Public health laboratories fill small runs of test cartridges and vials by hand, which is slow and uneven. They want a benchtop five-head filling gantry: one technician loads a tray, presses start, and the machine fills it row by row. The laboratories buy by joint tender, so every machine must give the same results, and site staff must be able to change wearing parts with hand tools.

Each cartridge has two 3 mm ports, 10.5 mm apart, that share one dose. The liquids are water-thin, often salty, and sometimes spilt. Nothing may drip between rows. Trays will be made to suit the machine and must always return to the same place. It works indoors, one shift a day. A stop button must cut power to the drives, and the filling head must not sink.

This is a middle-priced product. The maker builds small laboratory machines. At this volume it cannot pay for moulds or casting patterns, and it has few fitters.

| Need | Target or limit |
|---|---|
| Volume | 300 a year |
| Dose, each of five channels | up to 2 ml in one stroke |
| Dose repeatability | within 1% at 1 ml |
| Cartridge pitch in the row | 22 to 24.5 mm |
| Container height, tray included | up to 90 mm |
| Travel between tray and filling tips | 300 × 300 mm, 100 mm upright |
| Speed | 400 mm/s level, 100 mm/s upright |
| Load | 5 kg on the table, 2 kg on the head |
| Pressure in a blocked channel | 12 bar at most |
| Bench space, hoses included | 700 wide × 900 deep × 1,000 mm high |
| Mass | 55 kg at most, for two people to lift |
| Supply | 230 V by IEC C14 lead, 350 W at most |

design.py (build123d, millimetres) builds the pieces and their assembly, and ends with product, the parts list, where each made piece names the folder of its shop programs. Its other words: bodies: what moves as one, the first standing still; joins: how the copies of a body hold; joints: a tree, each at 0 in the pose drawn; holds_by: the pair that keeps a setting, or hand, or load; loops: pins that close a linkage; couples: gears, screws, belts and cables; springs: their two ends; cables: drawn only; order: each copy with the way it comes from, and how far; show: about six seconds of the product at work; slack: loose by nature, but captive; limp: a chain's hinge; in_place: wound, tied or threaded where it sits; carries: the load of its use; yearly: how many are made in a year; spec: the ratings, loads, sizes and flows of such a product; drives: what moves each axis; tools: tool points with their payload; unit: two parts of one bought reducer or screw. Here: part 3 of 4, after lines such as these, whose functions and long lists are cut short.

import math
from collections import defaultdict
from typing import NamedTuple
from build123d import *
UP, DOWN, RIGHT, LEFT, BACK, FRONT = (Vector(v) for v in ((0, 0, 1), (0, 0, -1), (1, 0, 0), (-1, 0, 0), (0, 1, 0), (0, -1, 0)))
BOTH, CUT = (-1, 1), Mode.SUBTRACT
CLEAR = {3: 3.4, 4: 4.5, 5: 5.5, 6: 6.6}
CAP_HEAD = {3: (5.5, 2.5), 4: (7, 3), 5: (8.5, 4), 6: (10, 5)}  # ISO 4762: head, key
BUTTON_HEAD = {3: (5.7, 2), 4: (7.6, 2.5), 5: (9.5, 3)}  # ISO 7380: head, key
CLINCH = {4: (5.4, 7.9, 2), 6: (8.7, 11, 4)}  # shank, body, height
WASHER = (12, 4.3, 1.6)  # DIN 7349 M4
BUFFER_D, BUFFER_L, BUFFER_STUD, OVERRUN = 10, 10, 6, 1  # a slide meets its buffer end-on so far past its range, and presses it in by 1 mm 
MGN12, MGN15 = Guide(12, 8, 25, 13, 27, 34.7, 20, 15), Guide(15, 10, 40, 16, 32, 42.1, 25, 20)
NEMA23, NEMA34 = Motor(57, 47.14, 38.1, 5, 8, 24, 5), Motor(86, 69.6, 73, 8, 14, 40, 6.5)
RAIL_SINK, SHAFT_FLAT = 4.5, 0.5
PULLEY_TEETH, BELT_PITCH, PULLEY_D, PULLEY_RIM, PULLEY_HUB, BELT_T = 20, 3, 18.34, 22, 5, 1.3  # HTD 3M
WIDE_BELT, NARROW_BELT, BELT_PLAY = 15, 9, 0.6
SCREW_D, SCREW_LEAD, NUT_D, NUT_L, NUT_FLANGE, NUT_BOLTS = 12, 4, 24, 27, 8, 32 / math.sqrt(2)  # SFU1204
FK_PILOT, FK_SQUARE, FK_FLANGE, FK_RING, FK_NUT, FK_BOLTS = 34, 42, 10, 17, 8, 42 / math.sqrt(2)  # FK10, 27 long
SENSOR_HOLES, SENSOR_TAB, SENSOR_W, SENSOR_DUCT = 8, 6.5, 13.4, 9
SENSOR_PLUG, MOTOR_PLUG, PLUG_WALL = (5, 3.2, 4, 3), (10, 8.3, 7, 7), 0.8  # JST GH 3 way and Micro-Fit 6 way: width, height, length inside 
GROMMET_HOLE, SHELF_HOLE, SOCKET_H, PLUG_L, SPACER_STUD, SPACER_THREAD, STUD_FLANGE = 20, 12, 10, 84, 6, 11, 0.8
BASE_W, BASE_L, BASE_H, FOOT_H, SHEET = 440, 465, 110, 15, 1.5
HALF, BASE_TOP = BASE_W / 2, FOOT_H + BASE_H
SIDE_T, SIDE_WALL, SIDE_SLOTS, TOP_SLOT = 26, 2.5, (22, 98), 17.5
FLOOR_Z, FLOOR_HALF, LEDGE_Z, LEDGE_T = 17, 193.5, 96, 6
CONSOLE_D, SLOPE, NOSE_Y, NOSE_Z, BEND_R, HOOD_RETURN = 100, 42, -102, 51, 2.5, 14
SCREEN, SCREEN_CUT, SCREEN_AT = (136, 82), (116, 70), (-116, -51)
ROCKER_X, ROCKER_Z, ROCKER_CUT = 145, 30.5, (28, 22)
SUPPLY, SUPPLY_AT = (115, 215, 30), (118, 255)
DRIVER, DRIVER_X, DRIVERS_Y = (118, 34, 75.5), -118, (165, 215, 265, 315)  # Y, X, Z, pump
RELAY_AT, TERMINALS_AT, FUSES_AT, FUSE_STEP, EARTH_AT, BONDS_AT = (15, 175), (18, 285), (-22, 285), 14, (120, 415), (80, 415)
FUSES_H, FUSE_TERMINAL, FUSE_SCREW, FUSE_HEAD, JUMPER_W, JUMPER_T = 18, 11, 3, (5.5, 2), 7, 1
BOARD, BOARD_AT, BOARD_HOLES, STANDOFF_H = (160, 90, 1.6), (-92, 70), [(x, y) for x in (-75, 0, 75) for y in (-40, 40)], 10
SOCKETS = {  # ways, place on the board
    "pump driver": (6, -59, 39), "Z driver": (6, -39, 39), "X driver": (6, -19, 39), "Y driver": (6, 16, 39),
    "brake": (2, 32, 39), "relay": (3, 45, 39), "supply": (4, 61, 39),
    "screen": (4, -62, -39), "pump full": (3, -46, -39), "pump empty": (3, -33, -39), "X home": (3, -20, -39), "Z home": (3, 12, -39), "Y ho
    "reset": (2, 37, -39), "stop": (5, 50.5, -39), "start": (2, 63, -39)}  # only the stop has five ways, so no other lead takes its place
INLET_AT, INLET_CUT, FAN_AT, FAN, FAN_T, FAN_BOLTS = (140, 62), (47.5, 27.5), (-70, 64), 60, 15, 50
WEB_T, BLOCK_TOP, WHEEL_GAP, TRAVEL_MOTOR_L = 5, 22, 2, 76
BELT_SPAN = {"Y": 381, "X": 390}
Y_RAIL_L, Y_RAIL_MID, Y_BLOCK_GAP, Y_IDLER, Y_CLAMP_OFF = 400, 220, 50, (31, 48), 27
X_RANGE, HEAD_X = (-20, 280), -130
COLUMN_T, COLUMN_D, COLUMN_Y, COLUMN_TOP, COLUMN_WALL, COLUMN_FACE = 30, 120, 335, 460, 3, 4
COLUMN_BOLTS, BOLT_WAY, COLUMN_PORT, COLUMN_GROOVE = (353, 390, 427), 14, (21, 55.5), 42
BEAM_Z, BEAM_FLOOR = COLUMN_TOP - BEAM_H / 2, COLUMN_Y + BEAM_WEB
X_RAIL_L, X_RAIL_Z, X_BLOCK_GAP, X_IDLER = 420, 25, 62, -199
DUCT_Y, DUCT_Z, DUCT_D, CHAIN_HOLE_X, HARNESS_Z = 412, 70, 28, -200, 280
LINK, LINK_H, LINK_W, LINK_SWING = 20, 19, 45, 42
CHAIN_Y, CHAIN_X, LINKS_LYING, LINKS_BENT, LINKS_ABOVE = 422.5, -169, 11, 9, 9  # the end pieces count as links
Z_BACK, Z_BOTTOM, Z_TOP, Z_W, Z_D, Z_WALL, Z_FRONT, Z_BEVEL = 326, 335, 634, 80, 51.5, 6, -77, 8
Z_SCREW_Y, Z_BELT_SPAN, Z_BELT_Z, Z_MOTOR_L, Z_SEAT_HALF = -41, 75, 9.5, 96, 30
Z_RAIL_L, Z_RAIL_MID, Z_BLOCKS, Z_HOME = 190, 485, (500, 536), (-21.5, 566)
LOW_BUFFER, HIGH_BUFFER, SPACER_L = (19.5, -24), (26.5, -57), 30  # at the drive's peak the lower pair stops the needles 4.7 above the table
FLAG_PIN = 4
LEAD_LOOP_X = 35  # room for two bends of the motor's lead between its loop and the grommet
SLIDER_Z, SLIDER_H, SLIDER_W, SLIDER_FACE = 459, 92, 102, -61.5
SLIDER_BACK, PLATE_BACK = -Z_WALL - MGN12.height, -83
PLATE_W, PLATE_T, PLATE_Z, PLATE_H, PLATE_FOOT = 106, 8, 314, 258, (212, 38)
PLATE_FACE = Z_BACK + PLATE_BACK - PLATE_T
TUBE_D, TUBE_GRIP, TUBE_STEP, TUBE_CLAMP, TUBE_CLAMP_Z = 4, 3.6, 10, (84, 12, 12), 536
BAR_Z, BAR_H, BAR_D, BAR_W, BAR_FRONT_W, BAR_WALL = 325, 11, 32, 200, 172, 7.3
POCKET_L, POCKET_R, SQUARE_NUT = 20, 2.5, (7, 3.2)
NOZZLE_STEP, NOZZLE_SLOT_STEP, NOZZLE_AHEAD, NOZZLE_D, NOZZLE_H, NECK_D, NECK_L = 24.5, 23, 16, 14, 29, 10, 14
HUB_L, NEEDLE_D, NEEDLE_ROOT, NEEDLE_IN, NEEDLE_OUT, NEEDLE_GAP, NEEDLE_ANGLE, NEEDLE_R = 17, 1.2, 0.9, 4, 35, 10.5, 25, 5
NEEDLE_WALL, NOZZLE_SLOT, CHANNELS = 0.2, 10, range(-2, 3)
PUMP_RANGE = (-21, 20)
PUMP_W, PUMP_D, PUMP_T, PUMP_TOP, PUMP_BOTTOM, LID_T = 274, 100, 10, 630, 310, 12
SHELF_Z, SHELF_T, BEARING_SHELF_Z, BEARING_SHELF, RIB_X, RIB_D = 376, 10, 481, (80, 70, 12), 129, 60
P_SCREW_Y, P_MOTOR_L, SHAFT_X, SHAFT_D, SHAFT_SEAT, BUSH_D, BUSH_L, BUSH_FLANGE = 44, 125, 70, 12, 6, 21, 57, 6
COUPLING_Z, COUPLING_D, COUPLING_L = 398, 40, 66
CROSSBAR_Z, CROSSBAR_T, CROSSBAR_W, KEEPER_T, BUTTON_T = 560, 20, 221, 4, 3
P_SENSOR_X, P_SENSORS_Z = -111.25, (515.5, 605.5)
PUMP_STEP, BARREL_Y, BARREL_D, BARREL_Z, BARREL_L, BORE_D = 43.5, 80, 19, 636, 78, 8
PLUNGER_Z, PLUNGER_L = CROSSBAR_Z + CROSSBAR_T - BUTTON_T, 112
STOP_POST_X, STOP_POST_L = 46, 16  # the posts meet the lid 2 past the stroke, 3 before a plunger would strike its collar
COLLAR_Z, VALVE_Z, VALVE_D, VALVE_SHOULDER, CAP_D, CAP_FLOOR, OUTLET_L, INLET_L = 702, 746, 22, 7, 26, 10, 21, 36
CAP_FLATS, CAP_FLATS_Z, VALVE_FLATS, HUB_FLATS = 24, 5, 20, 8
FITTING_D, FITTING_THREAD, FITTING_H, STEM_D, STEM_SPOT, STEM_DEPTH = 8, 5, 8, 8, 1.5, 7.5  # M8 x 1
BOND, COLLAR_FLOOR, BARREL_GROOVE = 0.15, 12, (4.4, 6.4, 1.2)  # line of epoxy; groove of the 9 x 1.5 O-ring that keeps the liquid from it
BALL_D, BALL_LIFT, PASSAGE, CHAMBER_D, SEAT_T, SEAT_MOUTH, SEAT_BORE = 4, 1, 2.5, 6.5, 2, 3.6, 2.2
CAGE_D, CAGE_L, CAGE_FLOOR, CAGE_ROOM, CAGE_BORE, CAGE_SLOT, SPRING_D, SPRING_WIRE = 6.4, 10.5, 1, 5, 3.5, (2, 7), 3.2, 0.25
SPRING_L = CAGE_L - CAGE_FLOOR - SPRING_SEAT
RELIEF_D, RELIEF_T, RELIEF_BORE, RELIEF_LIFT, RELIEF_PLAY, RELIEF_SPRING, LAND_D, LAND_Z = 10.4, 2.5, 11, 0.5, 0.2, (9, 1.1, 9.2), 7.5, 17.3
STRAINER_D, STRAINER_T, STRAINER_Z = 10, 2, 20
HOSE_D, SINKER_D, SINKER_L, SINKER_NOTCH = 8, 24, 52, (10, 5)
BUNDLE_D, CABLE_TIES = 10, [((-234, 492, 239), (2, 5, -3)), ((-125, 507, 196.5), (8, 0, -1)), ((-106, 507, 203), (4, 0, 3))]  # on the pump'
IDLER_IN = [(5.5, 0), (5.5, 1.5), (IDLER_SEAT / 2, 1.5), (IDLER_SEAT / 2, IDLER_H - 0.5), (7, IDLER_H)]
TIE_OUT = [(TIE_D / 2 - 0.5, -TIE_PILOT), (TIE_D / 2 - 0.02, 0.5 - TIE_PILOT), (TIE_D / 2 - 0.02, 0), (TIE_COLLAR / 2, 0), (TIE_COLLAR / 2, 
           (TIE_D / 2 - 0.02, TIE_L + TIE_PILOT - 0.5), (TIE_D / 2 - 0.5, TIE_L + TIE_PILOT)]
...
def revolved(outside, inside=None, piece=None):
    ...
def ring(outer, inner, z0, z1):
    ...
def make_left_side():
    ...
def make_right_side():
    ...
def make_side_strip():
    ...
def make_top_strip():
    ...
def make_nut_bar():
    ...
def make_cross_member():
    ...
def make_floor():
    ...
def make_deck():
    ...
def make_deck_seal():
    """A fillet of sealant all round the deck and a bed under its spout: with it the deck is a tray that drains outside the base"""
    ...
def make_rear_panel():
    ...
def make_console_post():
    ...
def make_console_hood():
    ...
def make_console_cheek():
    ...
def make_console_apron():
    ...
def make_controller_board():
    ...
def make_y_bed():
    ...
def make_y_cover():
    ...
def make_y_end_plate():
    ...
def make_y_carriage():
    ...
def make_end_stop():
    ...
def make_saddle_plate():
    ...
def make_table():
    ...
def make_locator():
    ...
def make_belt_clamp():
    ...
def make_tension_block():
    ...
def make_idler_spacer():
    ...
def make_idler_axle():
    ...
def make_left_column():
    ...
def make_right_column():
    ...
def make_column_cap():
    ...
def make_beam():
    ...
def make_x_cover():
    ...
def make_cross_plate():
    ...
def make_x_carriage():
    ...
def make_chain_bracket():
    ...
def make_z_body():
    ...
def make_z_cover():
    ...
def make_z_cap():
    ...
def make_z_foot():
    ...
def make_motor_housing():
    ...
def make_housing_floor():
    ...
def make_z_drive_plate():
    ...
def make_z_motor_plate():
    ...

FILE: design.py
def make_z_slider():
    face, front, inner = SLIDER_FACE - SLIDER_BACK, PLATE_BACK - SLIDER_BACK, Z_W / 2 + 1
    with BuildSketch() as section:
        strip(0, 25, face, 0)  # nut block
        strip(0, inner + 5, face, face + 9)
        strip(inner, inner + 5, front, face)
        strip(inner, SLIDER_W / 2, front, front + 16)
        mirror(about=Plane.YZ)
    return prism("Z slider", section.sketch, SLIDER_H)


def make_nozzle_plate():
    foot_w, foot_h = PLATE_FOOT
    with BuildSketch() as blank:
        strip(-PLATE_W / 2, PLATE_W / 2, 0, PLATE_H)
        strip(-foot_w / 2, foot_w / 2, 0, foot_h)
        fillet([v for v in blank.vertices() if abs(v.X) > PLATE_W / 2 + 1 or v.Y > foot_h + 1], 6)
        fillet(blank.vertices().sort_by_distance((0, foot_h, 0))[:2], 22)
    return prism("Nozzle plate", blank.sketch, PLATE_T)


def make_tube_clamp():
    with BuildPart() as part:
        with BuildSketch():
            RectangleRounded(*TUBE_CLAMP[:2], 3)
        extrude(amount=TUBE_CLAMP[2])
        with BuildSketch(), GridLocations(TUBE_STEP, 0, len(CHANNELS), 1):
            Rectangle(TUBE_D + 0.5, TUBE_CLAMP[1])
        extrude(amount=TUBE_GRIP, mode=CUT)  # grips the tubes, so that they don't pull at their fittings
        drill("Tube clamp")
    return part.part


def make_nozzle_bar():
    with BuildPart() as part:
        with BuildSketch() as plan:
            strip(-BAR_W / 2, BAR_W / 2, -22, 0)
            strip(-BAR_FRONT_W / 2, BAR_FRONT_W / 2, -BAR_D, 0)
            fillet([v for v in plan.vertices() if v.Y < -1], 4.5)
        extrude(amount=BAR_H)
        # Each nozzle has a pocket, whose ribs carry its screw's thrust and whose ledge keeps its nut from turning
        back = NECK_D / 2 - NOZZLE_AHEAD
        for floor, front in ((0, back - NECK_D - 0.2), ((BAR_H - SQUARE_NUT[0]) / 2 - 0.2, BAR_WALL - BAR_D)):
            with BuildSketch(Plane.XY.offset(floor)), Locations((0, (front + back) / 2)), GridLocations(NOZZLE_SLOT_STEP, 0, len(CHANNELS), 1):
                RectangleRounded(POCKET_L, back - front, POCKET_R)
            extrude(amount=BAR_H, mode=CUT)
        with BuildSketch(Plane.XZ.offset(BAR_D)):  # slots that let the pitch be set from 21 to 25
            with Locations((0, BAR_H / 2)), GridLocations(NOZZLE_SLOT_STEP, 0, len(CHANNELS), 1):
                SlotCenterToCenter(NOZZLE_SLOT, CLEAR[4])
        extrude(amount=-BAR_WALL, mode=CUT)
        drill("Nozzle bar")
    return part.part


def make_nozzle_body():
    return revolved(NOZZLE_OUT, HUB_SEAT + NOZZLE_IN + NOZZLE_CHAMBER)


def make_needle_hub():
    with BuildPart() as part:
        turned(HUB_OUT, [(0, -HUB_L), *HUB_IN])
        hexagon(HUB_FLATS, -HUB_L, HUB_OUT[-1][1], Mode.INTERSECT)
        drill("Needle hub")
    return part.part


def needle_corners():
    """The needle's centre line in x and z: down from the hub, outward, and down to the tip."""
    out, knee = NEEDLE_GAP / 2 - NEEDLE_ROOT, -NEEDLE_IN - 3
    return [(0, 0), (0, knee), (out, knee - out / math.tan(math.radians(NEEDLE_ANGLE))), (out, -NEEDLE_IN - NEEDLE_OUT)]


def make_needle():
    with BuildPart() as part:
        with BuildLine(Plane.XZ):
            FilletPolyline(*needle_corners(), radius=NEEDLE_R)
        with BuildSketch():
            Circle(NEEDLE_D / 2)
            Circle(NEEDLE_D / 2 - NEEDLE_WALL, mode=CUT)
        sweep()
    return part.part


# ================================================================ pump unit
def make_pump_plate():
    with BuildSketch() as blank:
        strip(-PUMP_W / 2, PUMP_W / 2, 0, PUMP_TOP - PUMP_BOTTOM)
        with Locations((0, 423 - PUMP_BOTTOM)):  # window to the coupling
            RectangleRounded(220, 56, 10, mode=CUT)
        with Locations((0, 0)):  # relief between the mounting legs
            RectangleRounded(160, 116, 10, mode=CUT)
    return prism("Pump plate", blank.sketch, PUMP_T)


def pump_deck(piece, thickness):
    with BuildSketch() as blank:
        strip(0.5 - PUMP_W / 2, PUMP_W / 2 - 0.5, 0, PUMP_D)
        fillet(blank.vertices().group_by(Axis.Y)[-1], BEND_R + 0.5)
    return prism(piece, blank.sketch, thickness)


def make_pump_lid():
    return pump_deck("Pump lid", LID_T)


def make_motor_shelf():
    return pump_deck("Motor shelf", SHELF_T)


def make_bearing_shelf():
    with BuildSketch() as blank:
        strip(-BEARING_SHELF[0] / 2, BEARING_SHELF[0] / 2, 0, BEARING_SHELF[1])
        chamfer(blank.vertices().group_by(Axis.Y)[-1], 14)
    return prism("Bearing shelf", blank.sketch, BEARING_SHELF[2])


def make_tie_rod():
    return revolved(TIE_OUT, piece="Tie rod")


def make_pump_rib():
    with BuildSketch() as section:
        Rectangle(PUMP_T, RIB_D)
    return prism("Pump rib", section.sketch, PUMP_TOP - LID_T - SHELF_Z - SHELF_T)


def make_pump_cover():
    depth = SHEET + PUMP_D + PUMP_T
    with BuildPart() as part:
        with BuildSketch(Plane.XZ) as section:
            strip(-PUMP_W / 2 - SHEET, PUMP_W / 2 + SHEET, 0, depth)
            strip(-PUMP_W / 2, PUMP_W / 2, SHEET, depth, CUT)
            fillet(section.vertices().group_by(Axis.Y)[1], BEND_R)
            fillet(section.vertices().group_by(Axis.Y)[0], BEND_R + SHEET)
        extrude(amount=SHELF_Z - PUMP_TOP)
        drill("Pump cover")
    return part.part


def make_crossbar():
    with BuildSketch() as blank:
        strip(-CROSSBAR_W / 2, CROSSBAR_W / 2, -19, BARREL_Y - P_SCREW_Y + 12)
        fillet(blank.vertices(), 3)
    return prism("Crossbar", blank.sketch, CROSSBAR_T)


def make_keeper():
    with BuildSketch() as blank:
        strip(-100, 100, -8, 12)
        fillet(blank.vertices(), 2)
        with Locations((0, -5)), GridLocations(PUMP_STEP, 0, len(CHANNELS), 1):  # forks for the plungers' necks
            SlotCenterToCenter(10, 6, rotation=90, mode=CUT)
    return prism("Keeper", blank.sketch, KEEPER_T)


def make_pump_flag():
    low, high = (z - stroke - CROSSBAR_Z for z, stroke in zip(P_SENSORS_Z, PUMP_RANGE))
    with BuildSketch() as blank:
        strip(7 - P_SCREW_Y, 17 - P_SCREW_Y, low - 1, high + 1)
        strip(7 - P_SCREW_Y, 14, 3, CROSSBAR_T - 3)
        fillet(blank.vertices(), 1)
    return prism("Pump flag", blank.sketch, SHEET)


def make_pump_flange():
    return revolved(FLANGE_OUT, FLANGE_IN, "Pump flange")

def make_pump_collar():
    inner, outer, depth = BARREL_GROOVE
    with BuildPart() as part:
        turned(COLLAR_OUT + STEM_OUT, COLLAR_IN)
        with BuildSketch(Plane.XY.offset(COLLAR_FLOOR)):
            Circle(outer)
            Circle(inner, mode=CUT)
        extrude(amount=depth, mode=CUT)
    return part.part


def make_valve_body():
    with BuildPart() as part:
        turned(VALVE_OUT, VALVE_IN)
        for s in BOTH:  # a second spanner here keeps the caps' torque off the barrel
            block(s * VALVE_FLATS / 2, s * VALVE_D, -VALVE_D, VALVE_D, -VALVE_SHOULDER, VALVE_SHOULDER, CUT)
        drill("Valve body")
    return part.part


def valve_cap(outside, inside):
    with BuildPart() as part:
        turned(outside, inside)
        for s in BOTH:  # spanner flats
            block(s * CAP_FLATS / 2, s * CAP_D, -CAP_D, CAP_D, CAP_FLATS_Z, OUTLET_L, CUT)
    return part.part


def make_outlet_cap():
    return valve_cap(OUTLET_OUT, OUTLET_IN)


def make_inlet_cap():
    return valve_cap(INLET_OUT, INLET_IN)


def make_valve_seat():
    return revolved(SEAT_OUT, SEAT_IN)


def make_nozzle_seat():
    return revolved(NOZZLE_SEAT_OUT, NOZZLE_SEAT_IN)


def make_relief_seat():
    return revolved(RELIEF_OUT, RELIEF_IN)


def make_ball_cage():
    with BuildPart() as part:
        turned(CAGE_OUT, CAGE_IN)
        block(-CAGE_D, CAGE_D, -CAGE_SLOT[0] / 2, CAGE_SLOT[0] / 2, 0, CAGE_SLOT[1], CUT)  # the liquid passes here when the ball lies on its stop
    return part.part


def make_relief_spring():
    outer, wire, length = RELIEF_SPRING
    return ring(outer, outer - 2 * wire, 0, length)


def make_check_spring():
    return ring(SPRING_D, SPRING_D - 2 * SPRING_WIRE, 0, SPRING_L)


def make_sinker():
    with BuildPart() as part:
        turned(SINKER_OUT, SINKER_IN)
        with BuildSketch():  # the crown keeps the mouth off the bottle's floor
            Rectangle(2 * SINKER_D, SINKER_NOTCH[0])
            Rectangle(SINKER_NOTCH[0], 2 * SINKER_D)
        extrude(amount=SINKER_NOTCH[1], mode=CUT)
    return part.part


# ================================================================ bought parts
def make_screw(name):
    size, length = map(int, name.rpartition("M")[2].split("x"))
    shank = [(0.38 * size, -length), (size / 2, 0.12 * size - length), (size / 2, 0)]
    if name.startswith("Cap"):
        (head, key), top = CAP_HEAD[size], size
        crown = [(head / 2, 0.9 * top), (0.45 * head, top)]
    else:
        (head, key), top = BUTTON_HEAD[size], 0.55 * size
        crown = [(head / 2, 0.15 * top), (0.42 * head, 0.55 * top), (0.22 * head, top)]
    with BuildPart() as part:
        turned([*shank, (head / 2, 0), *crown])
        hexagon(key, 0.45 * top, top, CUT)
    return part.part


def make_set_screw(size, length):
    with BuildPart() as part:
        turned([(0.38 * size, -length), (size / 2, 0.12 * size - length), (size / 2, 0)])
        hexagon(size / 2, -size / 2, 0, CUT)
    return part.part


def make_nut(size, flats, height):
    with BuildPart() as part:
        hexagon(flats, 0, height)
        rod(size, 0, height, mode=CUT)
    return part.part


def make_nozzle_nut():
    flats, height = SQUARE_NUT
    with BuildPart() as part:
        block(-flats / 2, flats / 2, -flats / 2, flats / 2, 0, height)
        rod(4, 0, height, mode=CUT)
    return part.part


def make_clinch_nut(size):
    shank, body, height = CLINCH[size]
    return revolved([(shank / 2, -0.9), (shank / 2, 0), (body / 2, 0), (body / 2, height)], [(size / 2, -0.9), (size / 2, height)])


def make_pin(d, length):
    return revolved([(0.4 * d, 0), (d / 2, d / 10), (d / 2, length - d / 10), (0.4 * d, length)])


def make_guide_shaft():
    return make_pin(SHAFT_D - 0.01, PUMP_TOP - LID_T - SHELF_Z - SHELF_T + 2 * SHAFT_SEAT)


def make_inner_ring(bore, outside, width):
    return ring(bore + 0.32 * (outside - bore), bore, 0, width)


def make_outer_ring(bore, outside, width):
    return ring(outside, bore + 0.32 * (outside - bore) + 0.06, 0, width)


def make_idler_clip():
    with BuildSketch() as blank:
        Circle(4.5)
        Circle(2, mode=CUT)
        strip(0, 5, -1.6, 1.6, CUT)
    return prism("Idler clip", blank.sketch, 0.7)


def make_spacer(length):
    with BuildPart() as part:
        hexagon(7, 0, length)
        rod(4, -SPACER_STUD, 0)
        rod(4, length - SPACER_THREAD, length, mode=CUT)
    return part.part


def make_rail(piece, guide, length):
    with BuildPart() as part:
        with BuildSketch(Plane.YZ):
            strip(-guide.rail_w / 2, guide.rail_w / 2, 0, guide.rail_h)
            with Locations((0, guide.rail_h - 2.5)), GridLocations(guide.rail_w, 0, 2, 1):  # raceways
                Rectangle(2, 2, mode=CUT)
        extrude(amount=length / 2, both=True)
        drill(piece)
    return part.part


def make_block(piece, guide):
    play = 0.03
    with BuildPart() as part:
        with BuildSketch(Plane.YZ):
            strip(-guide.block_w / 2, guide.block_w / 2, 3, guide.height)
            strip(-guide.rail_w / 2 - play, guide.rail_w / 2 + play, 0, guide.rail_h + play, CUT)
            with Locations((0, guide.rail_h - 2.5)), GridLocations(guide.rail_w, 0, 2, 1):  # rows of balls
                Rectangle(2 - 2 * play, 2 - 2 * play)
        extrude(amount=guide.block_l / 2, both=True)
        drill(piece)
    return part.part


def plug_socket(piece, size):
    """The socket on a motor or sensor, with a window for the plug's latch."""
    width, height, depth, _ = size
    behind = (Align.CENTER, Align.CENTER, Align.MAX)
    with Locations(MOUTHS[piece]):
        Box(width + 2 * PLUG_WALL, height + 2 * PLUG_WALL, depth + PLUG_WALL, align=behind)
        Box(width + 0.1, height + 0.1, depth, align=behind, mode=CUT)
        with Locations((0, height / 2, -1)):
            Box(2.2, 2 * PLUG_WALL, depth - 1, align=behind, mode=CUT)


def make_plug(size):
    width, height, depth, grip = size
    with BuildPart() as part:
        block(-width / 2, width / 2, -height / 2, height / 2, -depth, grip)
        block(-width, width, height / 2 - 1.2, height / 2 - 0.5, -depth, grip - 1, CUT)  # leaves a sprung tongue
        with BuildSketch(Plane.YZ):  # latch
            outline((height / 2, -1.05), (height / 2 + 0.4, -1.05), (height / 2, -3))
        extrude(amount=1, both=True)
    return part.part


def make_motor(piece, motor, length, rear=0):
    """A stepper's case, its flange at z = 0; rear is the length of its brake or encoder."""
    notch = motor.side - motor.bolts + 1.7 * motor.flange
    with BuildPart() as part:
        with BuildSketch() as flange:
            Rectangle(motor.side, motor.side)
            chamfer(flange.vertices(), 2.5)
        extrude(amount=-length)
        with BuildSketch(Plane.XY.offset(-motor.flange)), GridLocations(motor.side, motor.side, 2, 2):
            RectangleRounded(notch, notch, 4)
        extrude(amount=-length, mode=CUT)
        if rear:
            with BuildSketch(Plane.XY.offset(rear - length)):  # seam of the rear cover
                Rectangle(motor.side, motor.side)
                Rectangle(motor.side - 1, motor.side - 1, mode=CUT)
            extrude(amount=0.8, mode=CUT)
        if motor is NEMA34:  # outlet of the encoder's lead
            block(-motor.side / 2 - 12, -motor.side / 2, -18, 4, 7 - length, 38 - length)
        plug_socket(piece, MOTOR_PLUG)
        rod(motor.pilot, 0, 1.6)
        rod(motor.shaft_d + 0.06, -10, 1.6, mode=CUT)
        rod(motor.side / 2 + 0.1, -50.05, -9.95, mode=CUT)
        drill(piece)
    return part.part


def make_rotor(motor):
    with BuildPart() as part:
        rod(motor.side / 2, -50, -10)
        rod(motor.shaft_d, -10, motor.shaft_l)
        block(motor.shaft_d / 2 - SHAFT_FLAT, motor.shaft_d, -5, 5, 2, motor.shaft_l, CUT)
    return part.part


def toothed_rim(belt):
    top = belt + BELT_PLAY + 1
    with BuildSketch() as teeth:
        Circle(PULLEY_D / 2)
        with PolarLocations(PULLEY_D / 2 - 0.3, PULLEY_TEETH):
            Circle(0.9, mode=CUT)
    extrude(teeth.sketch, top)
    rod(PULLEY_RIM, 0, 1)
    rod(PULLEY_RIM, top, top + 1)


def make_pulley(belt):
    with BuildPart() as part:
        toothed_rim(belt)
        rod(16, -PULLEY_HUB, 0)
        rod(NEMA23.shaft_d, -PULLEY_HUB, 2 * belt, mode=CUT)
        with Locations([frame(side * 5 + DOWN * PULLEY_HUB / 2, side) for side in (RIGHT, BACK)]):
            Cylinder(1.5, 8, mode=CUT)
    return part.part


def make_idler():
    with BuildPart() as part:
        toothed_rim(WIDE_BELT)
        turned(IDLER_IN, mode=CUT)
    return part.part


def make_belt(span, width):  # its back only; the teeth are left off
    with BuildSketch() as loop, Locations((span / 2, 0)):
        SlotCenterToCenter(span, PULLEY_D + 2 * BELT_T)
        SlotCenterToCenter(span, PULLEY_D, mode=CUT)
    return prism("Belt", loop.sketch, width)


def make_ball_screw(far, drive):
    """Machined for an FK10 support at z = 0 and a 608 bearing that ends at z = -far; the ball track is not drawn"""
    r, neck = SCREW_D / 2, FK_RING + FK_NUT + 1
    with BuildPart() as part:
        turned([(3.5, -far), (4, 0.5 - far), (4, 8 - far), (r, 8 - far), (r, -FK_FLANGE), (5, -FK_FLANGE), (5, neck), (4, neck), (4, drive - 0.5), (3.5, drive)])
        block(4 - SHAFT_FLAT, r, -r, r, neck + 1, drive, CUT)
    return part.part


def make_ball_nut(piece):
    with BuildPart() as part:
        with BuildSketch():
            Circle(20)
            Rectangle(40, 30, mode=Mode.INTERSECT)
        extrude(amount=-NUT_FLANGE)
        rod(NUT_D - 0.04, 0, NUT_L)
        rod(SCREW_D + 0.06, -NUT_FLANGE, NUT_L, mode=CUT)
        drill(piece)
    return part.part


def make_screw_support():
    with BuildPart() as part:
        with BuildSketch():
            Circle(26)
            Rectangle(FK_SQUARE, FK_SQUARE, mode=Mode.INTERSECT)
        extrude(amount=-FK_FLANGE)
        rod(FK_PILOT - 0.04, 0, FK_RING)
        rod(22, FK_RING - 1, FK_RING, mode=CUT)
        rod(15.06, -FK_FLANGE, FK_RING, mode=CUT)
        rod(20.06, -4.53, 11.53, mode=CUT)
        drill("Screw support")
    return part.part


def make_support_ring():
    return revolved([(7.5, -FK_FLANGE), (7.5, -4.5), (10, -4.5), (10, 11.5), (7.5, 11.5), (7.5, FK_RING)], [(5, -FK_FLANGE), (5, FK_RING)])


def make_ball_bushing():
    with BuildPart() as part:
        with BuildSketch():
            Circle(21)
            Rectangle(32, 32, mode=Mode.INTERSECT)
        extrude(amount=-BUSH_FLANGE)
        rod(BUSH_D - 0.04, 0, BUSH_L - BUSH_FLANGE)
        rod(SHAFT_D + 0.02, -BUSH_FLANGE, BUSH_L, mode=CUT)
        drill("Ball bushing")
    return part.part


def make_coupling():
    r, hub = COUPLING_D / 2, 25
    with BuildPart() as part:
        turned([(r, 0), (r, hub), (r - 1, hub), (r - 1, COUPLING_L - hub), (r, COUPLING_L - hub), (r, COUPLING_L)],
               [(NEMA34.shaft_d / 2, 0), (NEMA34.shaft_d / 2, COUPLING_L - hub), (4, COUPLING_L - hub), (4, COUPLING_L)])
        for z in (0, COUPLING_L - 14):  # slits of the clamp hubs
            block(-r, 0, -0.75, 0.75, z, z + 14, CUT)
    return part.part


def make_barrel():
    return ring(BARREL_D, BORE_D, 0, BARREL_L)


def make_plunger():
    r, neck = BORE_D / 2 - 0.002, BUTTON_T + KEEPER_T + 0.5  # lapped to 4 microns of play
    return revolved([(r, 0), (r, BUTTON_T - 0.15), (2.5, BUTTON_T - 0.15), (2.5, neck), (r, neck), (r, PLUNGER_L - 0.4), (r - 0.4, PLUNGER_L)])


def make_check_ball():
    with BuildPart() as part:
        Sphere(BALL_D / 2)
    return part.part


def make_o_ring(bore, cord):
    with BuildPart() as part:
        Torus((bore + cord) / 2, cord / 2)
    return part.part


def make_strainer():  # its mesh of 0.15 is drawn as a few holes
    with BuildPart() as part:
        turned([(STRAINER_D / 2 + 0.04, 0), (STRAINER_D / 2 + 0.04, STRAINER_T - 0.4), (STRAINER_D / 2 - 0.3, STRAINER_T)])
        rod(STRAINER_D - 2, 0, STRAINER_T - 0.3, mode=CUT)
        with GridLocations(1.4, 1.4, 4, 4):
            Box(1, 1, 2 * STRAINER_T, mode=CUT)
    return part.part


def make_tube_fitting():
    with BuildPart() as part:
        rod(FITTING_D, -FITTING_THREAD, 0)
        hexagon(10, 0, 2.5)
        rod(7, 2.5, 3.5)
        hexagon(8, 3.5, FITTING_H)
        rod(PASSAGE, -FITTING_THREAD, FITTING_H, mode=CUT)
        rod(TUBE_D, 3, FITTING_H, mode=CUT)
    return part.part


def make_chain_link(piece="Chain link"):
    """Outer cheeks with eyes at x = 0, inner cheeks with pins one pitch on. The end pieces have a tongue for two screws."""
    r, outer = LINK_H / 2, LINK_W / 2
    with BuildPart() as part:
        with BuildSketch(Plane.XZ.offset(outer)):
            strip(5, LINK - 5, -r, r)
            with Locations((0, 0), (LINK, 0)):
                Circle(r + 0.3, mode=CUT)
        extrude(amount=-4.2)
        for x, inset in ((0, 0), (LINK, 2.2)):
            with BuildSketch(Plane.XZ.offset(outer - inset)):
                with Locations((x, 0)):
                    Circle(r)
                strip(LINK / 2, abs(x - 5), -r, r)
            extrude(amount=-2)
        with Locations(frame((LINK, 1.6 - outer, 0), FRONT)):
            Cylinder(2.9, 3)
        with Locations(frame((0, 1 - outer, 0), FRONT)):
            Cylinder(3, 2, mode=CUT)
        mirror(about=Plane.XZ)
        for s, gap in zip(BOTH, (0.4, 3.8)):  # the outer slats close the chain; the inner ones meet at its least radius
            block(5, LINK - 5, 4.2 - outer, outer - 4.2, s * (r - 2), s * r)
            block(gap, LINK - gap, 4.4 - outer, outer - 4.4, s * (r - 2), s * r)
        if piece != "Chain link":
            s = 1 if piece == "Chain head" else -1
            block(LINK / 2 - 5 * s, LINK / 2 + 21 * s, -16, 16, s * (r - 2), s * LINK / 2)
        drill(piece)
    return part.part


def make_sensor(piece):
    with BuildPart() as part:
        block(-SENSOR_TAB - 3, SENSOR_DUCT / 2 + 0.5, -SENSOR_W / 2, SENSOR_W / 2, 0, 3)
        for s in BOTH:
            block(-3, 3, s * 3, s * SENSOR_W / 2, 0, 12)
        plug_socket(piece, SENSOR_PLUG)
        drill(piece)
    return part.part


def make_buffer():
    return revolved([(2, -BUFFER_STUD), (2, 0), (BUFFER_D / 2, 0), (BUFFER_D / 2, BUFFER_L - 0.5), (BUFFER_D / 2 - 0.5, BUFFER_L)])


def make_foot():
    return revolved([(11, SHEET - FLOOR_Z), (14, 0), (3, 0), (3, 10)])


def make_grommet(hole=GROMMET_HOLE, length=6):
    """Tight in its hole, with a lip behind the wall."""
    r, tip = hole / 2, -length - 2
    return revolved([(r - 0.4, tip), (r + 0.6, -length), (r + 0.2, -length), (r + 0.2, 0), (r + 2, 0), (r + 1.5, 1.5)], [(r - 1.5, tip), (r - 1.5, 1.5)])


def make_hole_plug():
    r, tip = BOLT_WAY / 2, -COLUMN_WALL - 2
    return revolved([(r - 0.4, tip), (r + 0.6, -COLUMN_WALL), (r + 0.2, -COLUMN_WALL), (r + 0.2, 0), (r + 1, 0), (r + 0.5, 1)], [(r - 1.5, tip), (r - 1.5, -0.5), (0, -0.5), (0, 1)])


def make_screen():
    with BuildPart() as part:
        with BuildSketch():
            RectangleRounded(*SCREEN, 3)
        extrude(amount=6)
        chamfer(part.edges().group_by(Axis.Z)[-1], 1.5)
        block(-52, 52, -31, 31, 3, 6, CUT)
        with BuildSketch():
            RectangleRounded(SCREEN_CUT[0] - 0.6, SCREEN_CUT[1] - 0.6, 2)
        extrude(amount=-26)
        for y in (-11, 0, 11):  # status lamps
            rod(2.5, 5.4, 6, 59, y, CUT)
        drill("Screen")
    return part.part


def make_screen_glass():
    with BuildPart() as part:
        block(-47.5, 47.5, -27, 27, 3, 4)
    return part.part


def make_push_button():
    return revolved([(9, -34), (9, -20), (11, -20), (11, 0), (12.5, 0), (12.5, 0.8), (11, 2), (9, 2), (9, 1), (8.3, 1), (8.3, 2.2)])


def make_stop_switch():
    return revolved([(10.5, -42), (10.5, -16), (11, -16), (11, 0), (12.5, 0), (12.5, 6), (11, 9), (8, 9), (8, 13)])


def make_stop_knob():
    return revolved([(11, 13), (15, 15), (15, 21), (13.5, 23.5), (8, 25)])


def snap_body(cut, depth):
    """The body of a panel part, with a sprung barb behind the sheet at each end."""
    width, height = cut[0] / 2 - 0.1, cut[1] / 2 - 0.1
    block(-width, width, -height, height, -depth, 0)
    for s in BOTH:
        with BuildSketch(Plane.XZ) as barb:
            outline((s * width, -SHEET - 0.05), (s * (width + 0.5), -SHEET - 0.05), (s * width, -8))
        extrude(barb.sketch, 4, both=True)
        block(s * (width - 2), s * (width - 1), -height, height, -14, -0.5, CUT)


def make_rocker_frame():
    with BuildPart() as part:
        block(-15.5, 15.5, -12.5, 12.5, 0, 2.5)
        block(-11.5, 11.5, -9, 9, 1, 2.5, CUT)
        snap_body(ROCKER_CUT, 26)
    return part.part


def make_rocker():
    with BuildPart() as part:
        with BuildSketch(Plane.XZ):
            outline((-11.3, 1), (11.3, 1), (11.3, 3), (0, 3.6), (-10.5, 6.5))
        extrude(amount=8.8, both=True)
    return part.part


def make_mains_inlet():
    with BuildPart() as part:
        block(-26, 26, -16, 16, 0, 3)
        snap_body(INLET_CUT, 38)
        block(-19, 5, -8, 8, -14, 3, CUT)
        block(9, 19, -11, 11, 3, 4)  # fuse drawer
        for x, y in ((-14, 2), (-7, -2), (0, 2)):
            block(x - 1, x + 1, y - 2, y + 2, -14, 0)
    return part.part


def make_fan():
    with BuildSketch() as face:
        RectangleRounded(FAN, FAN, 4)
        Circle(FAN / 2 - 1.5, mode=CUT)
        Circle(13)
        with PolarLocations(20, 7):
            Rectangle(19, 5, rotation=20)
    return prism("Fan", face.sketch, FAN_T)


def make_power_supply():
    width, length, height = SUPPLY
    with BuildPart() as part:
        block(-width / 2, width / 2, -length / 2, length / 2, 0, height)
        block(-45, 53, -length / 2, 14 - length / 2, 20, height, CUT)  # terminal row
        rod(56, height - 1, height, 15, 55, CUT)
        drill("Power supply")
    return part.part


def make_driver(piece):
    length, width, height = DRIVER
    with BuildPart() as part:
        block(-length / 2 - 1, length / 2 + 1, -width / 2, width / 2, 0, 3)
        block(-51, 51, -width / 2, width / 2, 0, height - 10)
        for x0, x1 in ((-47, 3), (12, 47)):  # plug-in terminals
            block(x0, x1, -5, 5, height - 10, height)
        with Locations((0, width / 2, 34)), GridLocations(9, 0, 10, 1):
            Box(5, 12, 56, mode=CUT)
        drill(piece)
    return part.part


def make_stop_relay():
    with BuildPart() as part:
        block(-12, 12, -35, 35, 0, 3)
        block(-17, 17, -25, 25, 0, 47)
        drill("Stop relay")
    return part.part


def make_terminal_strip():
    with BuildPart() as part:
        block(-11, 11, -55, 55, 0, 3)
        block(-11, 11, -44, 44, 0, 18)
        with Locations((0, 0, 18)), GridLocations(0, 10.5, 1, 8):
            Box(22, 8.5, 10, mode=CUT)
        drill("Terminal strip")
    return part.part


def make_fuse_block():
    with BuildPart() as part:
        block(-15, 15, -55, 55, 0, 3)
        block(-15, 15, -44, 44, 0, FUSES_H)
        with Locations((0, 0, 24)), GridLocations(0, FUSE_STEP, 1, 6):  # blade fuses
            Box(11, 4, 12)
        for d, z, height in ((FUSE_SCREW, FUSES_H, JUMPER_T), (FUSE_HEAD[0], FUSES_H + JUMPER_T, FUSE_HEAD[1])):  # terminal screws: shanks, heads
            with BuildSketch(Plane.XY.offset(z)), GridLocations(2 * FUSE_TERMINAL, FUSE_STEP, 2, 6):
                Circle(d / 2)
            extrude(amount=height)
        drill("Fuse block")
    return part.part


def make_fuse_jumper():
    """Under the terminal screws it joins the feeds of ways 2 to 6, behind the stop relay; way 1 keeps its own"""
    with BuildPart() as part:
        with BuildSketch(Plane.XY.offset(FUSES_H)), Locations((FUSE_TERMINAL, FUSE_STEP / 2)):
            SlotCenterToCenter(4 * FUSE_STEP, JUMPER_W, rotation=90)
            with GridLocations(0, FUSE_STEP, 1, 5):
                Circle(CLEAR[FUSE_SCREW] / 2, mode=CUT)
        extrude(amount=JUMPER_T)
    return part.part


def make_weld_stud():
    return revolved([(2.75, 0), (2.75, STUD_FLANGE), (2, STUD_FLANGE), (2, 8)])


def make_earth_lug():
    with BuildPart() as part:
        rod(9, 0, 1)
        block(-2, 2, -16, 0, 0, 1)
        block(-2, 2, -16, -9, 0, 4)
        rod(4.3, 0, 1, mode=CUT)
    return part.part


def make_harness_plug():
    with BuildPart() as part:
        with BuildSketch(Plane.XZ):
            for s in BOTH:  # hoods
                outline((s * 2, -16), (s * 24, -16), (s * PLUG_L / 2, -7), (s * PLUG_L / 2, 7), (s * 24, 16), (s * 2, 16))
        extrude(amount=7.5, both=True)
        block(-2, 2, -5, 5, -15, 15)
        with Locations([frame((0, 0, s * 12.5), RIGHT) for s in BOTH]):  # thumb screws
            Cylinder(2.5, PLUG_L - 2)
        Cylinder(2.55, PLUG_L, rotation=(0, 90, 0), mode=CUT)
    return part.part


def make_plug_flange():
    with BuildPart() as part:
        block(-2, 2, -6.2, 6.2, -15.4, 15.4)
        block(-2, 2, -5, 5, -15, 15, CUT)
    return part.part


def make_cable_tie():
    with BuildPart() as part:
        rod(BUNDLE_D + 2, -1.25, 1.25)
        block(-2, 2, -BUNDLE_D / 2 - 4, 0, -2.2, 2.2)  # head
        rod(BUNDLE_D, -3, 3, mode=CUT)
    return part.part


def make_socket(ways):
    with BuildPart() as part:
        block(-1.25 * ways - 1.2, 1.25 * ways + 1.2, -2.9, 2.9, 0, 7)
        block(-1.25 * ways - 0.4, 1.25 * ways + 0.4, -2, 2, 7, SOCKET_H)
        block(-1, 1, 2.2, 2.9, 2, 7, CUT)  # key
    return part.part


# ================================================================ cables and tubes
def laid(body, d, *points):
    """The way of a cable along straight runs, bent at 3.2 diameters in each corner."""
    points, through = [Vector(point) for point in points], []
    runs = [(b - a).normalized() for a, b in zip(points, points[1:])]
    stations = [(points[0], runs[0])]
    for corner, before, after in zip(points[1:], runs, runs[1:]):
        reach = 3.2 * d * math.tan(math.radians(before.get_angle(after) / 2))
        stations += [(corner - before * reach, before), (corner + after * reach, after)]
    for point, heading in [*stations, (points[-1], runs[-1])]:
        if not through or (point - through[-1][1]).length > 0.5:
            through.append([body, point, heading])
    return through


def slung(body, first, last, *stations):
    """The way of a tube that hangs freely: it leaves and arrives along the given directions, and passes a station that is a place along its z."""
    points = [spot(at) if isinstance(at, Location) else Vector(at) for at in stations]
    headings = [first, *(((c - b).normalized() + (b - a).normalized()).normalized() for a, b, c in zip(points, points[1:], points[2:])), last]
    return [[body, point, way(at) if isinstance(at, Location) else heading] for at, point, heading in zip(stations, points, headings)]


def cable(d, through, finish="black rubber"):
    return {"d": d, "finish": finish, "through": through}


def wire(d, *points, finish="black rubber"):
    return cable(d, laid("frame", d, *points), finish)


def level(point, z):
    return Vector(point.X, point.Y, z)


def bridged(d, start, end, z, finish="black rubber"):
    """A lead between two terminals that look up."""
    return wire(d, start, level(start, z), level(end, z), end, finish=finish)


def socket(name):
    return spot(AT["Controller board"][0], *SOCKETS[name][1:], BOARD[2] + SOCKET_H)


def driver(number, x):
    return Vector(DRIVER_X + x, DRIVERS_Y[number], FLOOR_Z + DRIVER[2])


def terminal(number, side):
    return spot(AT["Terminal strip"][0], 6 * side, (number - 3.5) * 10.5, 13)


def fuse(number, side):
    return spot(AT["Fuse block"][0], FUSE_TERMINAL * side, (number - 2.5) * FUSE_STEP, FUSES_H + JUMPER_T + FUSE_HEAD[1])


def supply(number):
    """+V, +V, -V, -V, earth, N, L"""
    return spot(AT["Power supply"][0], 14 * number - 38, 7 - SUPPLY[1] / 2, 20)


def link_body(k):
    return "frame" if k < LINKS_LYING - 1 else "carriage" if k == len(CHAIN) - 1 else f"chain link {k}"


def riser(start, z, lane, lift, top=BEAM_Z):
    """From a terminal in the base, over the drivers or past them, through the left side and up the column."""
    y, inside, aisle = DUCT_Y + lane, -HALF - 19, lane / 2 - 38
    base = [(aisle, start.Y, z), (aisle, y, z)] if z == DUCT_Z + lift else [(start.X, y, z), (start.X, y, DUCT_Z + lift)]
    return [start, level(start, z), *base, (inside, y, DUCT_Z + lift), (inside, y, top + lift)]


def to_carriage(d, start, z, lane, lift, side, *end):
    """Up the column, out of the beam, through the drag chain, and round into the motor housing."""
    y, mouth = CHAIN_Y + side, spot(CHAIN[-1], LINK, side)
    fixed = laid("frame", d, *riser(start, z, lane, lift), (CHAIN_HOLE_X, y, BEAM_Z + lift), (CHAIN_HOLE_X, y, CHAIN[0].position.Z + 3), spot(CHAIN[0], LINK / 2, side, 3))
    links = [[link_body(k), spot(CHAIN[k], LINK / 2, side), way(CHAIN[k], RIGHT)] for k in range(LINKS_LYING - 2, len(CHAIN) - 1)]
    return cable(d, fixed + links + laid("carriage", d, mouth, (HEAD_X - 42, y, mouth.Z), (HEAD_X - 42, y, 552), (HEAD_X + LEAD_LOOP_X, y, 552), *end))


def to_panel(d, name, place, depth):
    start, back = socket(name), spot(place, z=-depth)
    behind = spot(place, z=-depth - 4 * d)
    return wire(d, start, level(start, behind.Z), (start.X, behind.Y, behind.Z), behind, back)


def delivery_tube(k):
    valve, nozzle = spot(VALVES[k], z=VALVE_SHOULDER + OUTLET_L + 3), spot(NOZZLES[k], z=NOZZLE_H + 3)
    clamp = Vector(HEAD_X + CHANNELS[k] * TUBE_STEP, PLATE_FACE - TUBE_GRIP / 2, TUBE_CLAMP_Z)
    through = slung("head", FRONT, DOWN, valve + FRONT * 6, *TUBE_ARCHES[k], clamp + UP * 8)
    for station, body in zip(through, ("frame", "frame", "frame", "carriage")):
        station[0] = body
    return cable(TUBE_D, [["frame", valve, FRONT], *through, ["head", clamp + DOWN * 8, DOWN], ["head", nozzle + UP * 6, DOWN], ["head", nozzle, DOWN]], MILKY)


def intake_hose(k):
    tail, sinker = spot(VALVES[k], z=-VALVE_SHOULDER - INLET_L), spot(AT["Sinker"][k], z=SINKER_L)
    across, above = HOSE_LANES[k]
    bundle = [Vector(point) + Vector(out) * across + UP * above for point, out in HOSE_BUNDLE]
    return cable(HOSE_D, slung("frame", BACK, FRONT, tail, frame(tail + Vector(0, 25, -25), DOWN), (0.75 * tail.X + 28, tail.Y + 17 + across, 630), *bundle, *HOSE_ENDS[k], sinker), MILKY)


MILKY, RED, BLUE, BROWN, EARTH = "#dedfdc plastic", "red plastic", "blue plastic", "#6b4423 plastic", "#9bb52a plastic"
TUBE_ARCHES = [
    [(-66, 476, 790), (-72, 432, 850), (-120, 350, 873), (-187, 270, 832), (-222, 225, 740), (-187, 222, 640)],
    [(-50, 455, 768), (-74, 378, 826), (-112, 300, 862), (-168, 250, 812), (-216, 219, 722), (-180, 216, 640)],
    [(-22, 440, 766), (-66, 364, 824), (-108, 292, 860), (-158, 250, 815), (-192, 240, 736), (-160, 233, 642)],
    [(8, 446, 768), (-56, 362, 818), (-102, 284, 856), (-150, 246, 815), (-172, 238, 736), (-148, 233, 642)],
    [(36, 452, 759), (-50, 354, 814), (-96, 278, 853), (-141, 243, 812), (-162, 236, 736), (-137, 233, 642)]]
HOSE_LANES = [(1, 12), (0, 2), (19, -4), (11, 4), (9, -7)]
HOSE_ENDS = [[(276, 30, 28)], [], [(319, 80, 13)], [(297, 85, 36)], []]
HOSE_BUNDLE = [((84, 600, 420), (0, 1, 0)), ((118, 580, 275), (0.5, 0.9, 0)), ((243, 480, 212), (0.3, 0.95, 0)), ((260, 410, 122), (0.9, -0.4, 0)), ((265, 285, 42), (1, 0, 0)), ((274, 185, 25), (1, 0, 0))]

def cables():
    inlet, rocker = spot(AT["Mains inlet"][0], z=-38), spot(AT["Rocker frame"][0], z=-26)
    lug, star, rear, *decks, apron = (spot(place, 0, -16, 2.5) for place in AT["Earth lug"])
    relay = lambda x, y: spot(AT["Stop relay"][0], x, y, 47)
    sensors = [spot(place, z=SENSOR_PLUG[3]) for place in AT["Sensor plug"]]
    y_motor, x_motor, z_motor, windings = (spot(place, z=MOTOR_PLUG[3]) for place in AT["Motor plug"])
    plug, along = AT["Harness plug"][0], way(AT["Harness plug"][0], RIGHT)
    outlet = AT["Column grommet"][0].position
    leads = [wire(3, inlet + LEFT * 8, inlet + Vector(-8, -55, 0), lug + Vector(0, -25, 0), lug, finish=EARTH),
             wire(3, lug, lug + FRONT * 20, level(lug + FRONT * 20, 56), level(supply(4), 56), supply(4), finish=EARTH)]
    before = star + FRONT * 20
    bonds = [[rear, level(rear, star.Z), (rear.X, before.Y, star.Z)], [apron, (54, apron.Y, apron.Z), (54, -50, star.Z), (54, before.Y, star.Z)],
             *([deck, deck + FRONT * 26, level(deck + FRONT * 26, 32)] for deck in decks)]
    leads += [wire(3, *bond, before, star, finish=EARTH) for bond in bonds]
    for k, finish in enumerate((BLUE, BROWN)):  # mains: inlet, rocker, supply
        into, out, start = rocker + Vector(8, 0, 10 * k - 5), rocker + Vector(-6, 0, 10 * k - 5), inlet + RIGHT * 8 * k
        leads += [wire(3, start, (start.X, 125, start.Z), (into.X, 70, into.Z), into, finish=finish),
                  wire(3, out, (out.X, 60, out.Z), (supply(5 + k).X, 120, 54), level(supply(5 + k), 54), supply(5 + k), finish=finish)]
    board = [socket("supply") + RIGHT * 2.5 * (k - 1.5) for k in range(3)]
    leads += [bridged(3.5, supply(0), relay(8, -15), 82, RED), bridged(3.5, relay(8, 15), fuse(1, 1), 82, RED), bridged(3.5, supply(2), terminal(0, 1), 62),
              bridged(3.5, supply(1), fuse(0, 1), 86, RED), bridged(2.5, fuse(0, -1), board[0], 54, RED), bridged(2.5, supply(3), board[1], 54),
              bridged(2.5, fuse(5, -1), board[2], 57, RED), bridged(3, socket("relay"), relay(-8, -15), 82)]
    for k, name in enumerate(("Y driver", "X driver", "Z driver", "pump driver")):
        leads += [bridged(2.5, fuse(1 + k, -1), driver(k, -2), 103, RED), bridged(2.5, terminal(1 + k, -1), driver(k, -8), 106), bridged(4, socket(name), driver(k, 42 - 8 * k), 110 - 1.5 * (k < 2), "grey plastic")]
    fan, dip = spot(AT["Fan"][0], FAN / 2, -12, 8), Vector(0, sensors[0].Y, 24)  # a drip loop over the floor's drain
    leads += [wire(2, start, level(start, fan.Z), (x, 380, fan.Z), (x, fan.Y, fan.Z), fan, finish=finish) for start, x, finish in ((fuse(5, -1), -22, RED), (terminal(7, -1), -20, BLUE))]
    leads += [to_panel(4, "screen", AT["Screen"][0] * Pos(-10, 0, 0), 26), to_panel(3, "reset", AT["Push button"][0], 34),
              to_panel(3, "stop", AT["Stop switch"][0], 42), to_panel(3, "start", AT["Push button"][1], 34)]
    into_housing = lambda side, x, z: [(HEAD_X + LEAD_LOOP_X, CHAIN_Y + side, z), (HEAD_X + x, CHAIN_Y + side, z)]
    leads += [wire(5, driver(0, -16), level(driver(0, -16), 115), (-80, 190, 115), (-40, 230, 95), (y_motor.X, 360, y_motor.Z), y_motor),
              wire(2.5, socket("Y home"), level(socket("Y home"), 56), level(dip, 56), dip, level(sensors[0], dip.Z), sensors[0]),
              wire(5, *riser(driver(1, -24), 116, -6, 6), (-150, DUCT_Y - 6, BEAM_Z + 6), (100, x_motor.Y, x_motor.Z), x_motor),
              wire(2.5, *riser(socket("X home"), DUCT_Z - 1, -10, -1), (sensors[1].X, DUCT_Y - 10, BEAM_Z), sensors[1]),
              to_carriage(5, driver(2, -32), 116, 6, 4, 3, *into_housing(3, 2, z_motor.Z), z_motor + RIGHT * 2),
              to_carriage(2.5, socket("brake"), DUCT_Z - 3, 5, -3, -1, *into_housing(-1, -3, z_motor.Z), z_motor + LEFT * 3),
              to_carriage(2.5, socket("Z home"), DUCT_Z - 1, 10, -1, -4, *into_housing(-4, 0, Z_LEAD_Z - 6), (HEAD_X, Z_BACK + 50, Z_LEAD_Z - 6),
                          level(sensors[2] + BACK * 9, Z_LEAD_Z - 6), sensors[2] + BACK * 9, sensors[2])]
    encoder = spot(P_MOTOR, -NEMA34.side / 2 - 12, -8, 29 - P_MOTOR_L)
    out_of_column = lambda d, below, x, z: laid("frame", d, *below, outlet + Vector(x, -12, z), outlet + Vector(x, 0, z))
    ties = lambda x, y: [tie * Pos(x, y) for tie in AT["Cable tie"]]
    power, signal = ties(2.5, 0), ties(-2.5, 0)
    leads += [cable(5, out_of_column(5, riser(driver(3, -40), 116, -5, -5, HARNESS_Z + 2), -3, -3)
                    + slung("frame", BACK, RIGHT, outlet + Vector(-3, 2, -3), power[0], (-220, 515, 219), (-185, 517, 203), (-150, 516, 197), *power[1:], (-89, 511, 240), (-86, 512, 322), windings)),
              cable(5, out_of_column(5, riser(driver(3, 30), 116, 0, 1, HARNESS_Z + 2), -3, 3) + slung("frame", BACK, along, outlet + Vector(-3, 2, 3), signal[0], spot(plug, -PLUG_L / 2))[:-1]
                    + [["harness plug", spot(plug, x), along] for x in (-PLUG_L / 2, -2)]),
              cable(3.5, [["harness plug", spot(plug, x), along] for x in (2, PLUG_L / 2)] + slung("frame", along, Vector(0.7, 0, 0.7), *signal[1:], (-84, 506, 238), encoder)),
              cable(2.5, slung("frame", LEFT, RIGHT, encoder, (-75, 511, 293), (-77, 507, 335), windings + FRONT * 4))]
    for k, name in enumerate(("pump full", "pump empty")):
        x, y, eye, lane = SHELF_DUCT.X + 4 * k - 2, SHELF_DUCT.Y, sensors[3 + k], ties(0, 3 - 6 * k)
        sag = [lane[0], (-220, 518, 221 - 12 * k), (-182, 522, 201 - 22 * k), (-146, 519 - 3 * k, 199 - 11 * k), *lane[1:], (-92, 504 - 3 * k, 240), (-88, 501 - 3 * k, 300)]
        leads.append(cable(2.5, out_of_column(2.5, riser(socket(name), DUCT_Z - 9, 2 + 4 * k, -9, HARNESS_Z + 7 + 4 * k), 3, 4 * k - 2)
                           + slung("frame", BACK, UP, outlet + Vector(3, 2, 4 * k - 2), *sag, (x, y, 360)) + laid("frame", 2.5, (x, y, 370), (x, y, 420), (x + 2, eye.Y, 470), (x + 2, eye.Y, eye.Z), eye)))
    return leads + [tube(k) for tube in (delivery_tube, intake_hose) for k in range(len(CHANNELS))]


# ================================================================ the machine
def copies(piece, shape):
    return [place * shape for place in AT[piece]]


def screws(name):
    shape = make_screw(name)
    return [place * shape for place in SCREWS[name]]


if __name__ == "__main__":
    assembly = Compound(children=[
        *copies("Left side", make_left_side()),  # Left side
        *copies("Right side", make_right_side()),  # Right side
        *copies("Side strip", make_side_strip()),  # Side strip
        *copies("Top strip", make_top_strip()),  # Top strip
        *copies("Nut bar", make_nut_bar()),  # Nut bar
        *copies("Cross member", make_cross_member()),  # Cross member
        *copies("Floor", make_floor()),  # Floor
        *copies("Deck", make_deck()),  # Deck
        *copies("Deck seal", make_deck_seal()),  # Deck seal
        *copies("Rear panel", make_rear_panel()),  # Rear panel
        *copies("Foot", make_foot()),  # Foot
        *copies("Foot nut", make_clinch_nut(6)),  # Foot nut
        *copies("Console post", make_console_post()),  # Console post
        *copies("Console hood", make_console_hood()),  # Console hood
        *copies("Console cheek", make_console_cheek()),  # Console cheek
        *copies("Console apron", make_console_apron()),  # Console apron
        *copies("Screen", make_screen()),  # Screen
        *copies("Screen", make_screen_glass()),  # Screen glass
        *copies("Push button", make_push_button()),  # Push button
        *copies("Stop switch", make_stop_switch()),  # Stop switch
        *copies("Stop switch", make_stop_knob()),  # Stop knob
        *copies("Panel nut", make_nut(22, 25, 3)),  # Panel nut
        *copies("Rocker frame", make_rocker_frame()),  # Rocker frame
        *copies("Rocker frame", make_rocker()),  # Rocker
        *copies("Mains inlet", make_mains_inlet()),  # Mains inlet
        *copies("Fan", make_fan()),  # Fan
        *copies("Power supply", make_power_supply()),  # Power supply
        *copies("Supply washer", ring(*WASHER[:2], 0, WASHER[2])),  # Supply washer
        *copies("Stepper driver", make_driver("Stepper driver")),  # Stepper driver
        *copies("Pump driver", make_driver("Pump driver")),  # Pump driver
        *copies("Stop relay", make_stop_relay()),  # Stop relay
        *copies("Terminal strip", make_terminal_strip()),  # Terminal strip
        *copies("Fuse block", make_fuse_block()),  # Fuse block
        *copies("Fuse block", make_fuse_jumper()),  # Fuse jumper
        *copies("Earth stud", make_pin(4, 12)),  # Earth stud
        *copies("Weld stud", make_weld_stud()),  # Weld stud
        *copies("Earth lug", make_earth_lug()),  # Earth lug
        *copies("Controller board", make_controller_board()),  # Controller board
        *copies("Standoff", ring(4.2, 3, 0, STANDOFF_H)),  # Standoff
        *copies("Socket 2 way", make_socket(2)),  # Socket 2 way
        *copies("Socket 3 way", make_socket(3)),  # Socket 3 way
        *copies("Socket 4 way", make_socket(4)),  # Socket 4 way
        *copies("Socket 5 way", make_socket(5)),  # Socket 5 way
        *copies("Socket 6 way", make_socket(6)),  # Socket 6 way
        *copies("Y bed", make_y_bed()),  # Y bed
        *copies("Y cover", make_y_cover()),  # Y cover
        *copies("Y end plate", make_y_end_plate()),  # Y end plate
        *copies("Y rail", make_rail("Y rail", MGN15, Y_RAIL_L)),  # Y rail
        *copies("Y block", make_block("Y block", MGN15)),  # Y block
        *copies("Y carriage", make_y_carriage()),  # Y carriage
        *copies("End stop", make_end_stop()),  # End stop
        *copies("Saddle plate", make_saddle_plate()),  # Saddle plate
        *copies("Table", make_table()),  # Table
        *copies("Locator", make_locator()),  # Locator
        *copies("Tray pin", make_pin(6, 20)),  # Tray pin
        *copies("Travel motor", make_motor("Travel motor", NEMA23, TRAVEL_MOTOR_L)),  # Travel motor
        *copies("Travel motor", make_rotor(NEMA23)),  # Travel rotor
        *copies("Motor gasket", ring(38, 26, 0, 0.4)),  # Motor gasket
        *copies("Drive pulley", make_pulley(WIDE_BELT)),  # Drive pulley
        *copies("Idler axle", make_idler_axle()),  # Idler axle
        *copies("Idler", make_idler()),  # Idler
        *copies("Idler bearing", make_outer_ring(5, 13, 4)),  # Idler bearing
        *copies("Idler bearing", make_inner_ring(5, 13, 4)),  # Idler bearing ring
        *copies("Idler spacer", make_idler_spacer()),  # Idler spacer
        *copies("Idler clip", make_idler_clip()),  # Idler clip
        *copies("Axle nut", make_nut(5, 8, 4.7)),  # Axle nut
        *copies("Tension block", make_tension_block()),  # Tension block
        *copies("Belt clamp", make_belt_clamp()),  # Belt clamp
        *copies("Y belt", make_belt(BELT_SPAN["Y"], WIDE_BELT)),  # Y belt
        *copies("X belt", make_belt(BELT_SPAN["X"], WIDE_BELT)),  # X belt
        *copies("Left column", make_left_column()),  # Left column
        *copies("Right column", make_right_column()),  # Right column
        *copies("Column cap", make_column_cap()),  # Column cap
        *copies("Hole plug", make_hole_plug()),  # Hole plug
        *copies("Beam", make_beam()),  # Beam
        *copies("X cover", make_x_cover()),  # X cover
        *copies("Cross plate", make_cross_plate()),  # Cross plate
        *copies("X rail", make_rail("X rail", MGN12, X_RAIL_L)),  # X rail
        *copies("X block", make_block("X block", MGN12)),  # X block
        *copies("X carriage", make_x_carriage()),  # X carriage
        *copies("Chain foot", make_chain_link("Chain foot")),  # Chain foot
        *copies("Chain link", make_chain_link()),  # Chain link
        *copies("Chain head", make_chain_link("Chain head")),  # Chain head
        *copies("Chain bracket", make_chain_bracket()),  # Chain bracket
        *copies("Base grommet", make_grommet(DUCT_D, SIDE_T + COLUMN_FACE)),  # Base grommet
        *copies("Beam grommet", make_grommet(DUCT_D, COLUMN_FACE)),  # Beam grommet
        *copies("Column grommet", make_grommet(GROMMET_HOLE, COLUMN_WALL)),  # Column grommet
        *copies("Grommet", make_grommet()),  # Grommet
        *copies("Z body", make_z_body()),  # Z body
        *copies("Z cover", make_z_cover()),  # Z cover
        *copies("Z cap", make_z_cap()),  # Z cap
        *copies("Z foot", make_z_foot()),  # Z foot
        *copies("Motor housing", make_motor_housing()),  # Motor housing
        *copies("Housing floor", make_housing_floor()),  # Housing floor
        *copies("Z drive plate", make_z_drive_plate()),  # Z drive plate
        *copies("Z motor plate", make_z_motor_plate()),  # Z motor plate
        *copies("Spacer", make_spacer(SPACER_L)),  # Spacer
        *copies("Z rail", make_rail("Z rail", MGN12, Z_RAIL_L)),  # Z rail
        *copies("Z block", make_block("Z block", MGN12)),  # Z block
        *copies("Z motor", make_motor("Z motor", NEMA23, Z_MOTOR_L, 40)),  # Z motor
        *copies("Z motor", make_rotor(NEMA23)),  # Z rotor
        *copies("Z pulley", make_pulley(NARROW_BELT)),  # Z pulley
        *copies("Z belt", make_belt(Z_BELT_SPAN, NARROW_BELT)),  # Z belt
        *copies("Z ball screw", make_ball_screw(259, 45)),  # Z ball screw
        *copies("Z ball nut", make_ball_nut("Z ball nut")),  # Z ball nut
        *copies("Screw support", make_screw_support()),  # Screw support
        *copies("Screw support", make_support_ring()),  # Support ring
        *copies("Lock nut", make_nut(10, 16, FK_NUT)),  # Lock nut
        *copies("End bearing", make_outer_ring(8, 22, 7)),  # End bearing
        *copies("End bearing", make_inner_ring(8, 22, 7)),  # End bearing ring
        *copies("Z slider", make_z_slider()),  # Z slider
        *copies("Flag pin", make_pin(FLAG_PIN, 12)),  # Flag pin
        *copies("Nozzle plate", make_nozzle_plate()),  # Nozzle plate
        *copies("Tube clamp", make_tube_clamp()),  # Tube clamp
        *copies("Nozzle bar", make_nozzle_bar()),  # Nozzle bar
        *copies("Nozzle body", make_nozzle_body()),  # Nozzle body
        *copies("Nozzle nut", make_nozzle_nut()),  # Nozzle nut
        *copies("Nozzle screw", make_set_screw(4, 16)),  # Nozzle screw
        *copies("Needle hub", make_needle_hub()),  # Needle hub
        *copies("Hub seal", make_o_ring(4.5, 1)),  # Hub seal
        *copies("Needle", make_needle()),  # Needle
        *copies("Pump plate", make_pump_plate()),  # Pump plate
        *copies("Pump lid", make_pump_lid()),  # Pump lid
        *copies("Motor shelf", make_motor_shelf()),  # Motor shelf
        *copies("Bearing shelf", make_bearing_shelf()),  # Bearing shelf
        *copies("Tie rod", make_tie_rod()),  # Tie rod
        *copies("Pump rib", make_pump_rib()),  # Pump rib
        *copies("Pump cover", make_pump_cover()),  # Pump cover
        *copies("Shelf grommet", make_grommet(SHELF_HOLE, SHELF_T)),  # Shelf grommet
        *copies("Pump motor", make_motor("Pump motor", NEMA34, P_MOTOR_L, 45)),  # Pump motor
        *copies("Pump motor", make_rotor(NEMA34)),  # Pump rotor
        *copies("Coupling", make_coupling()),  # Coupling
        *copies("Pump ball screw", make_ball_screw(132, 53)),  # Pump ball screw
        *copies("Pump ball nut", make_ball_nut("Pump ball nut")),  # Pump ball nut
        *copies("Guide shaft", make_guide_shaft()),  # Guide shaft
        *copies("Ball bushing", make_ball_bushing()),  # Ball bushing
        *copies("Crossbar", make_crossbar()),  # Crossbar
        *copies("Stop post", make_spacer(STOP_POST_L)),  # Stop post
        *copies("Keeper", make_keeper()),  # Keeper
        *copies("Pump flag", make_pump_flag()),  # Pump flag
        *copies("Pump flange", make_pump_flange()),  # Pump flange
        *copies("Barrel", make_barrel()),  # Barrel
        *copies("Plunger", make_plunger()),  # Plunger
        *copies("Pump collar", make_pump_collar()),  # Pump collar
        *copies("Barrel seal", make_o_ring(9, 1.5)),  # Barrel seal
        *copies("Stem seal", make_o_ring(4.5, 1)),  # Stem seal
        *copies("Valve body", make_valve_body()),  # Valve body
        *copies("Outlet cap", make_outlet_cap()),  # Outlet cap
        *copies("Inlet cap", make_inlet_cap()),  # Inlet cap
        *copies("Cap seal", make_o_ring(13, 1.5)),  # Cap seal
        *copies("Check ball", make_check_ball()),  # Check ball
        *copies("Check spring", make_check_spring()),  # Check spring
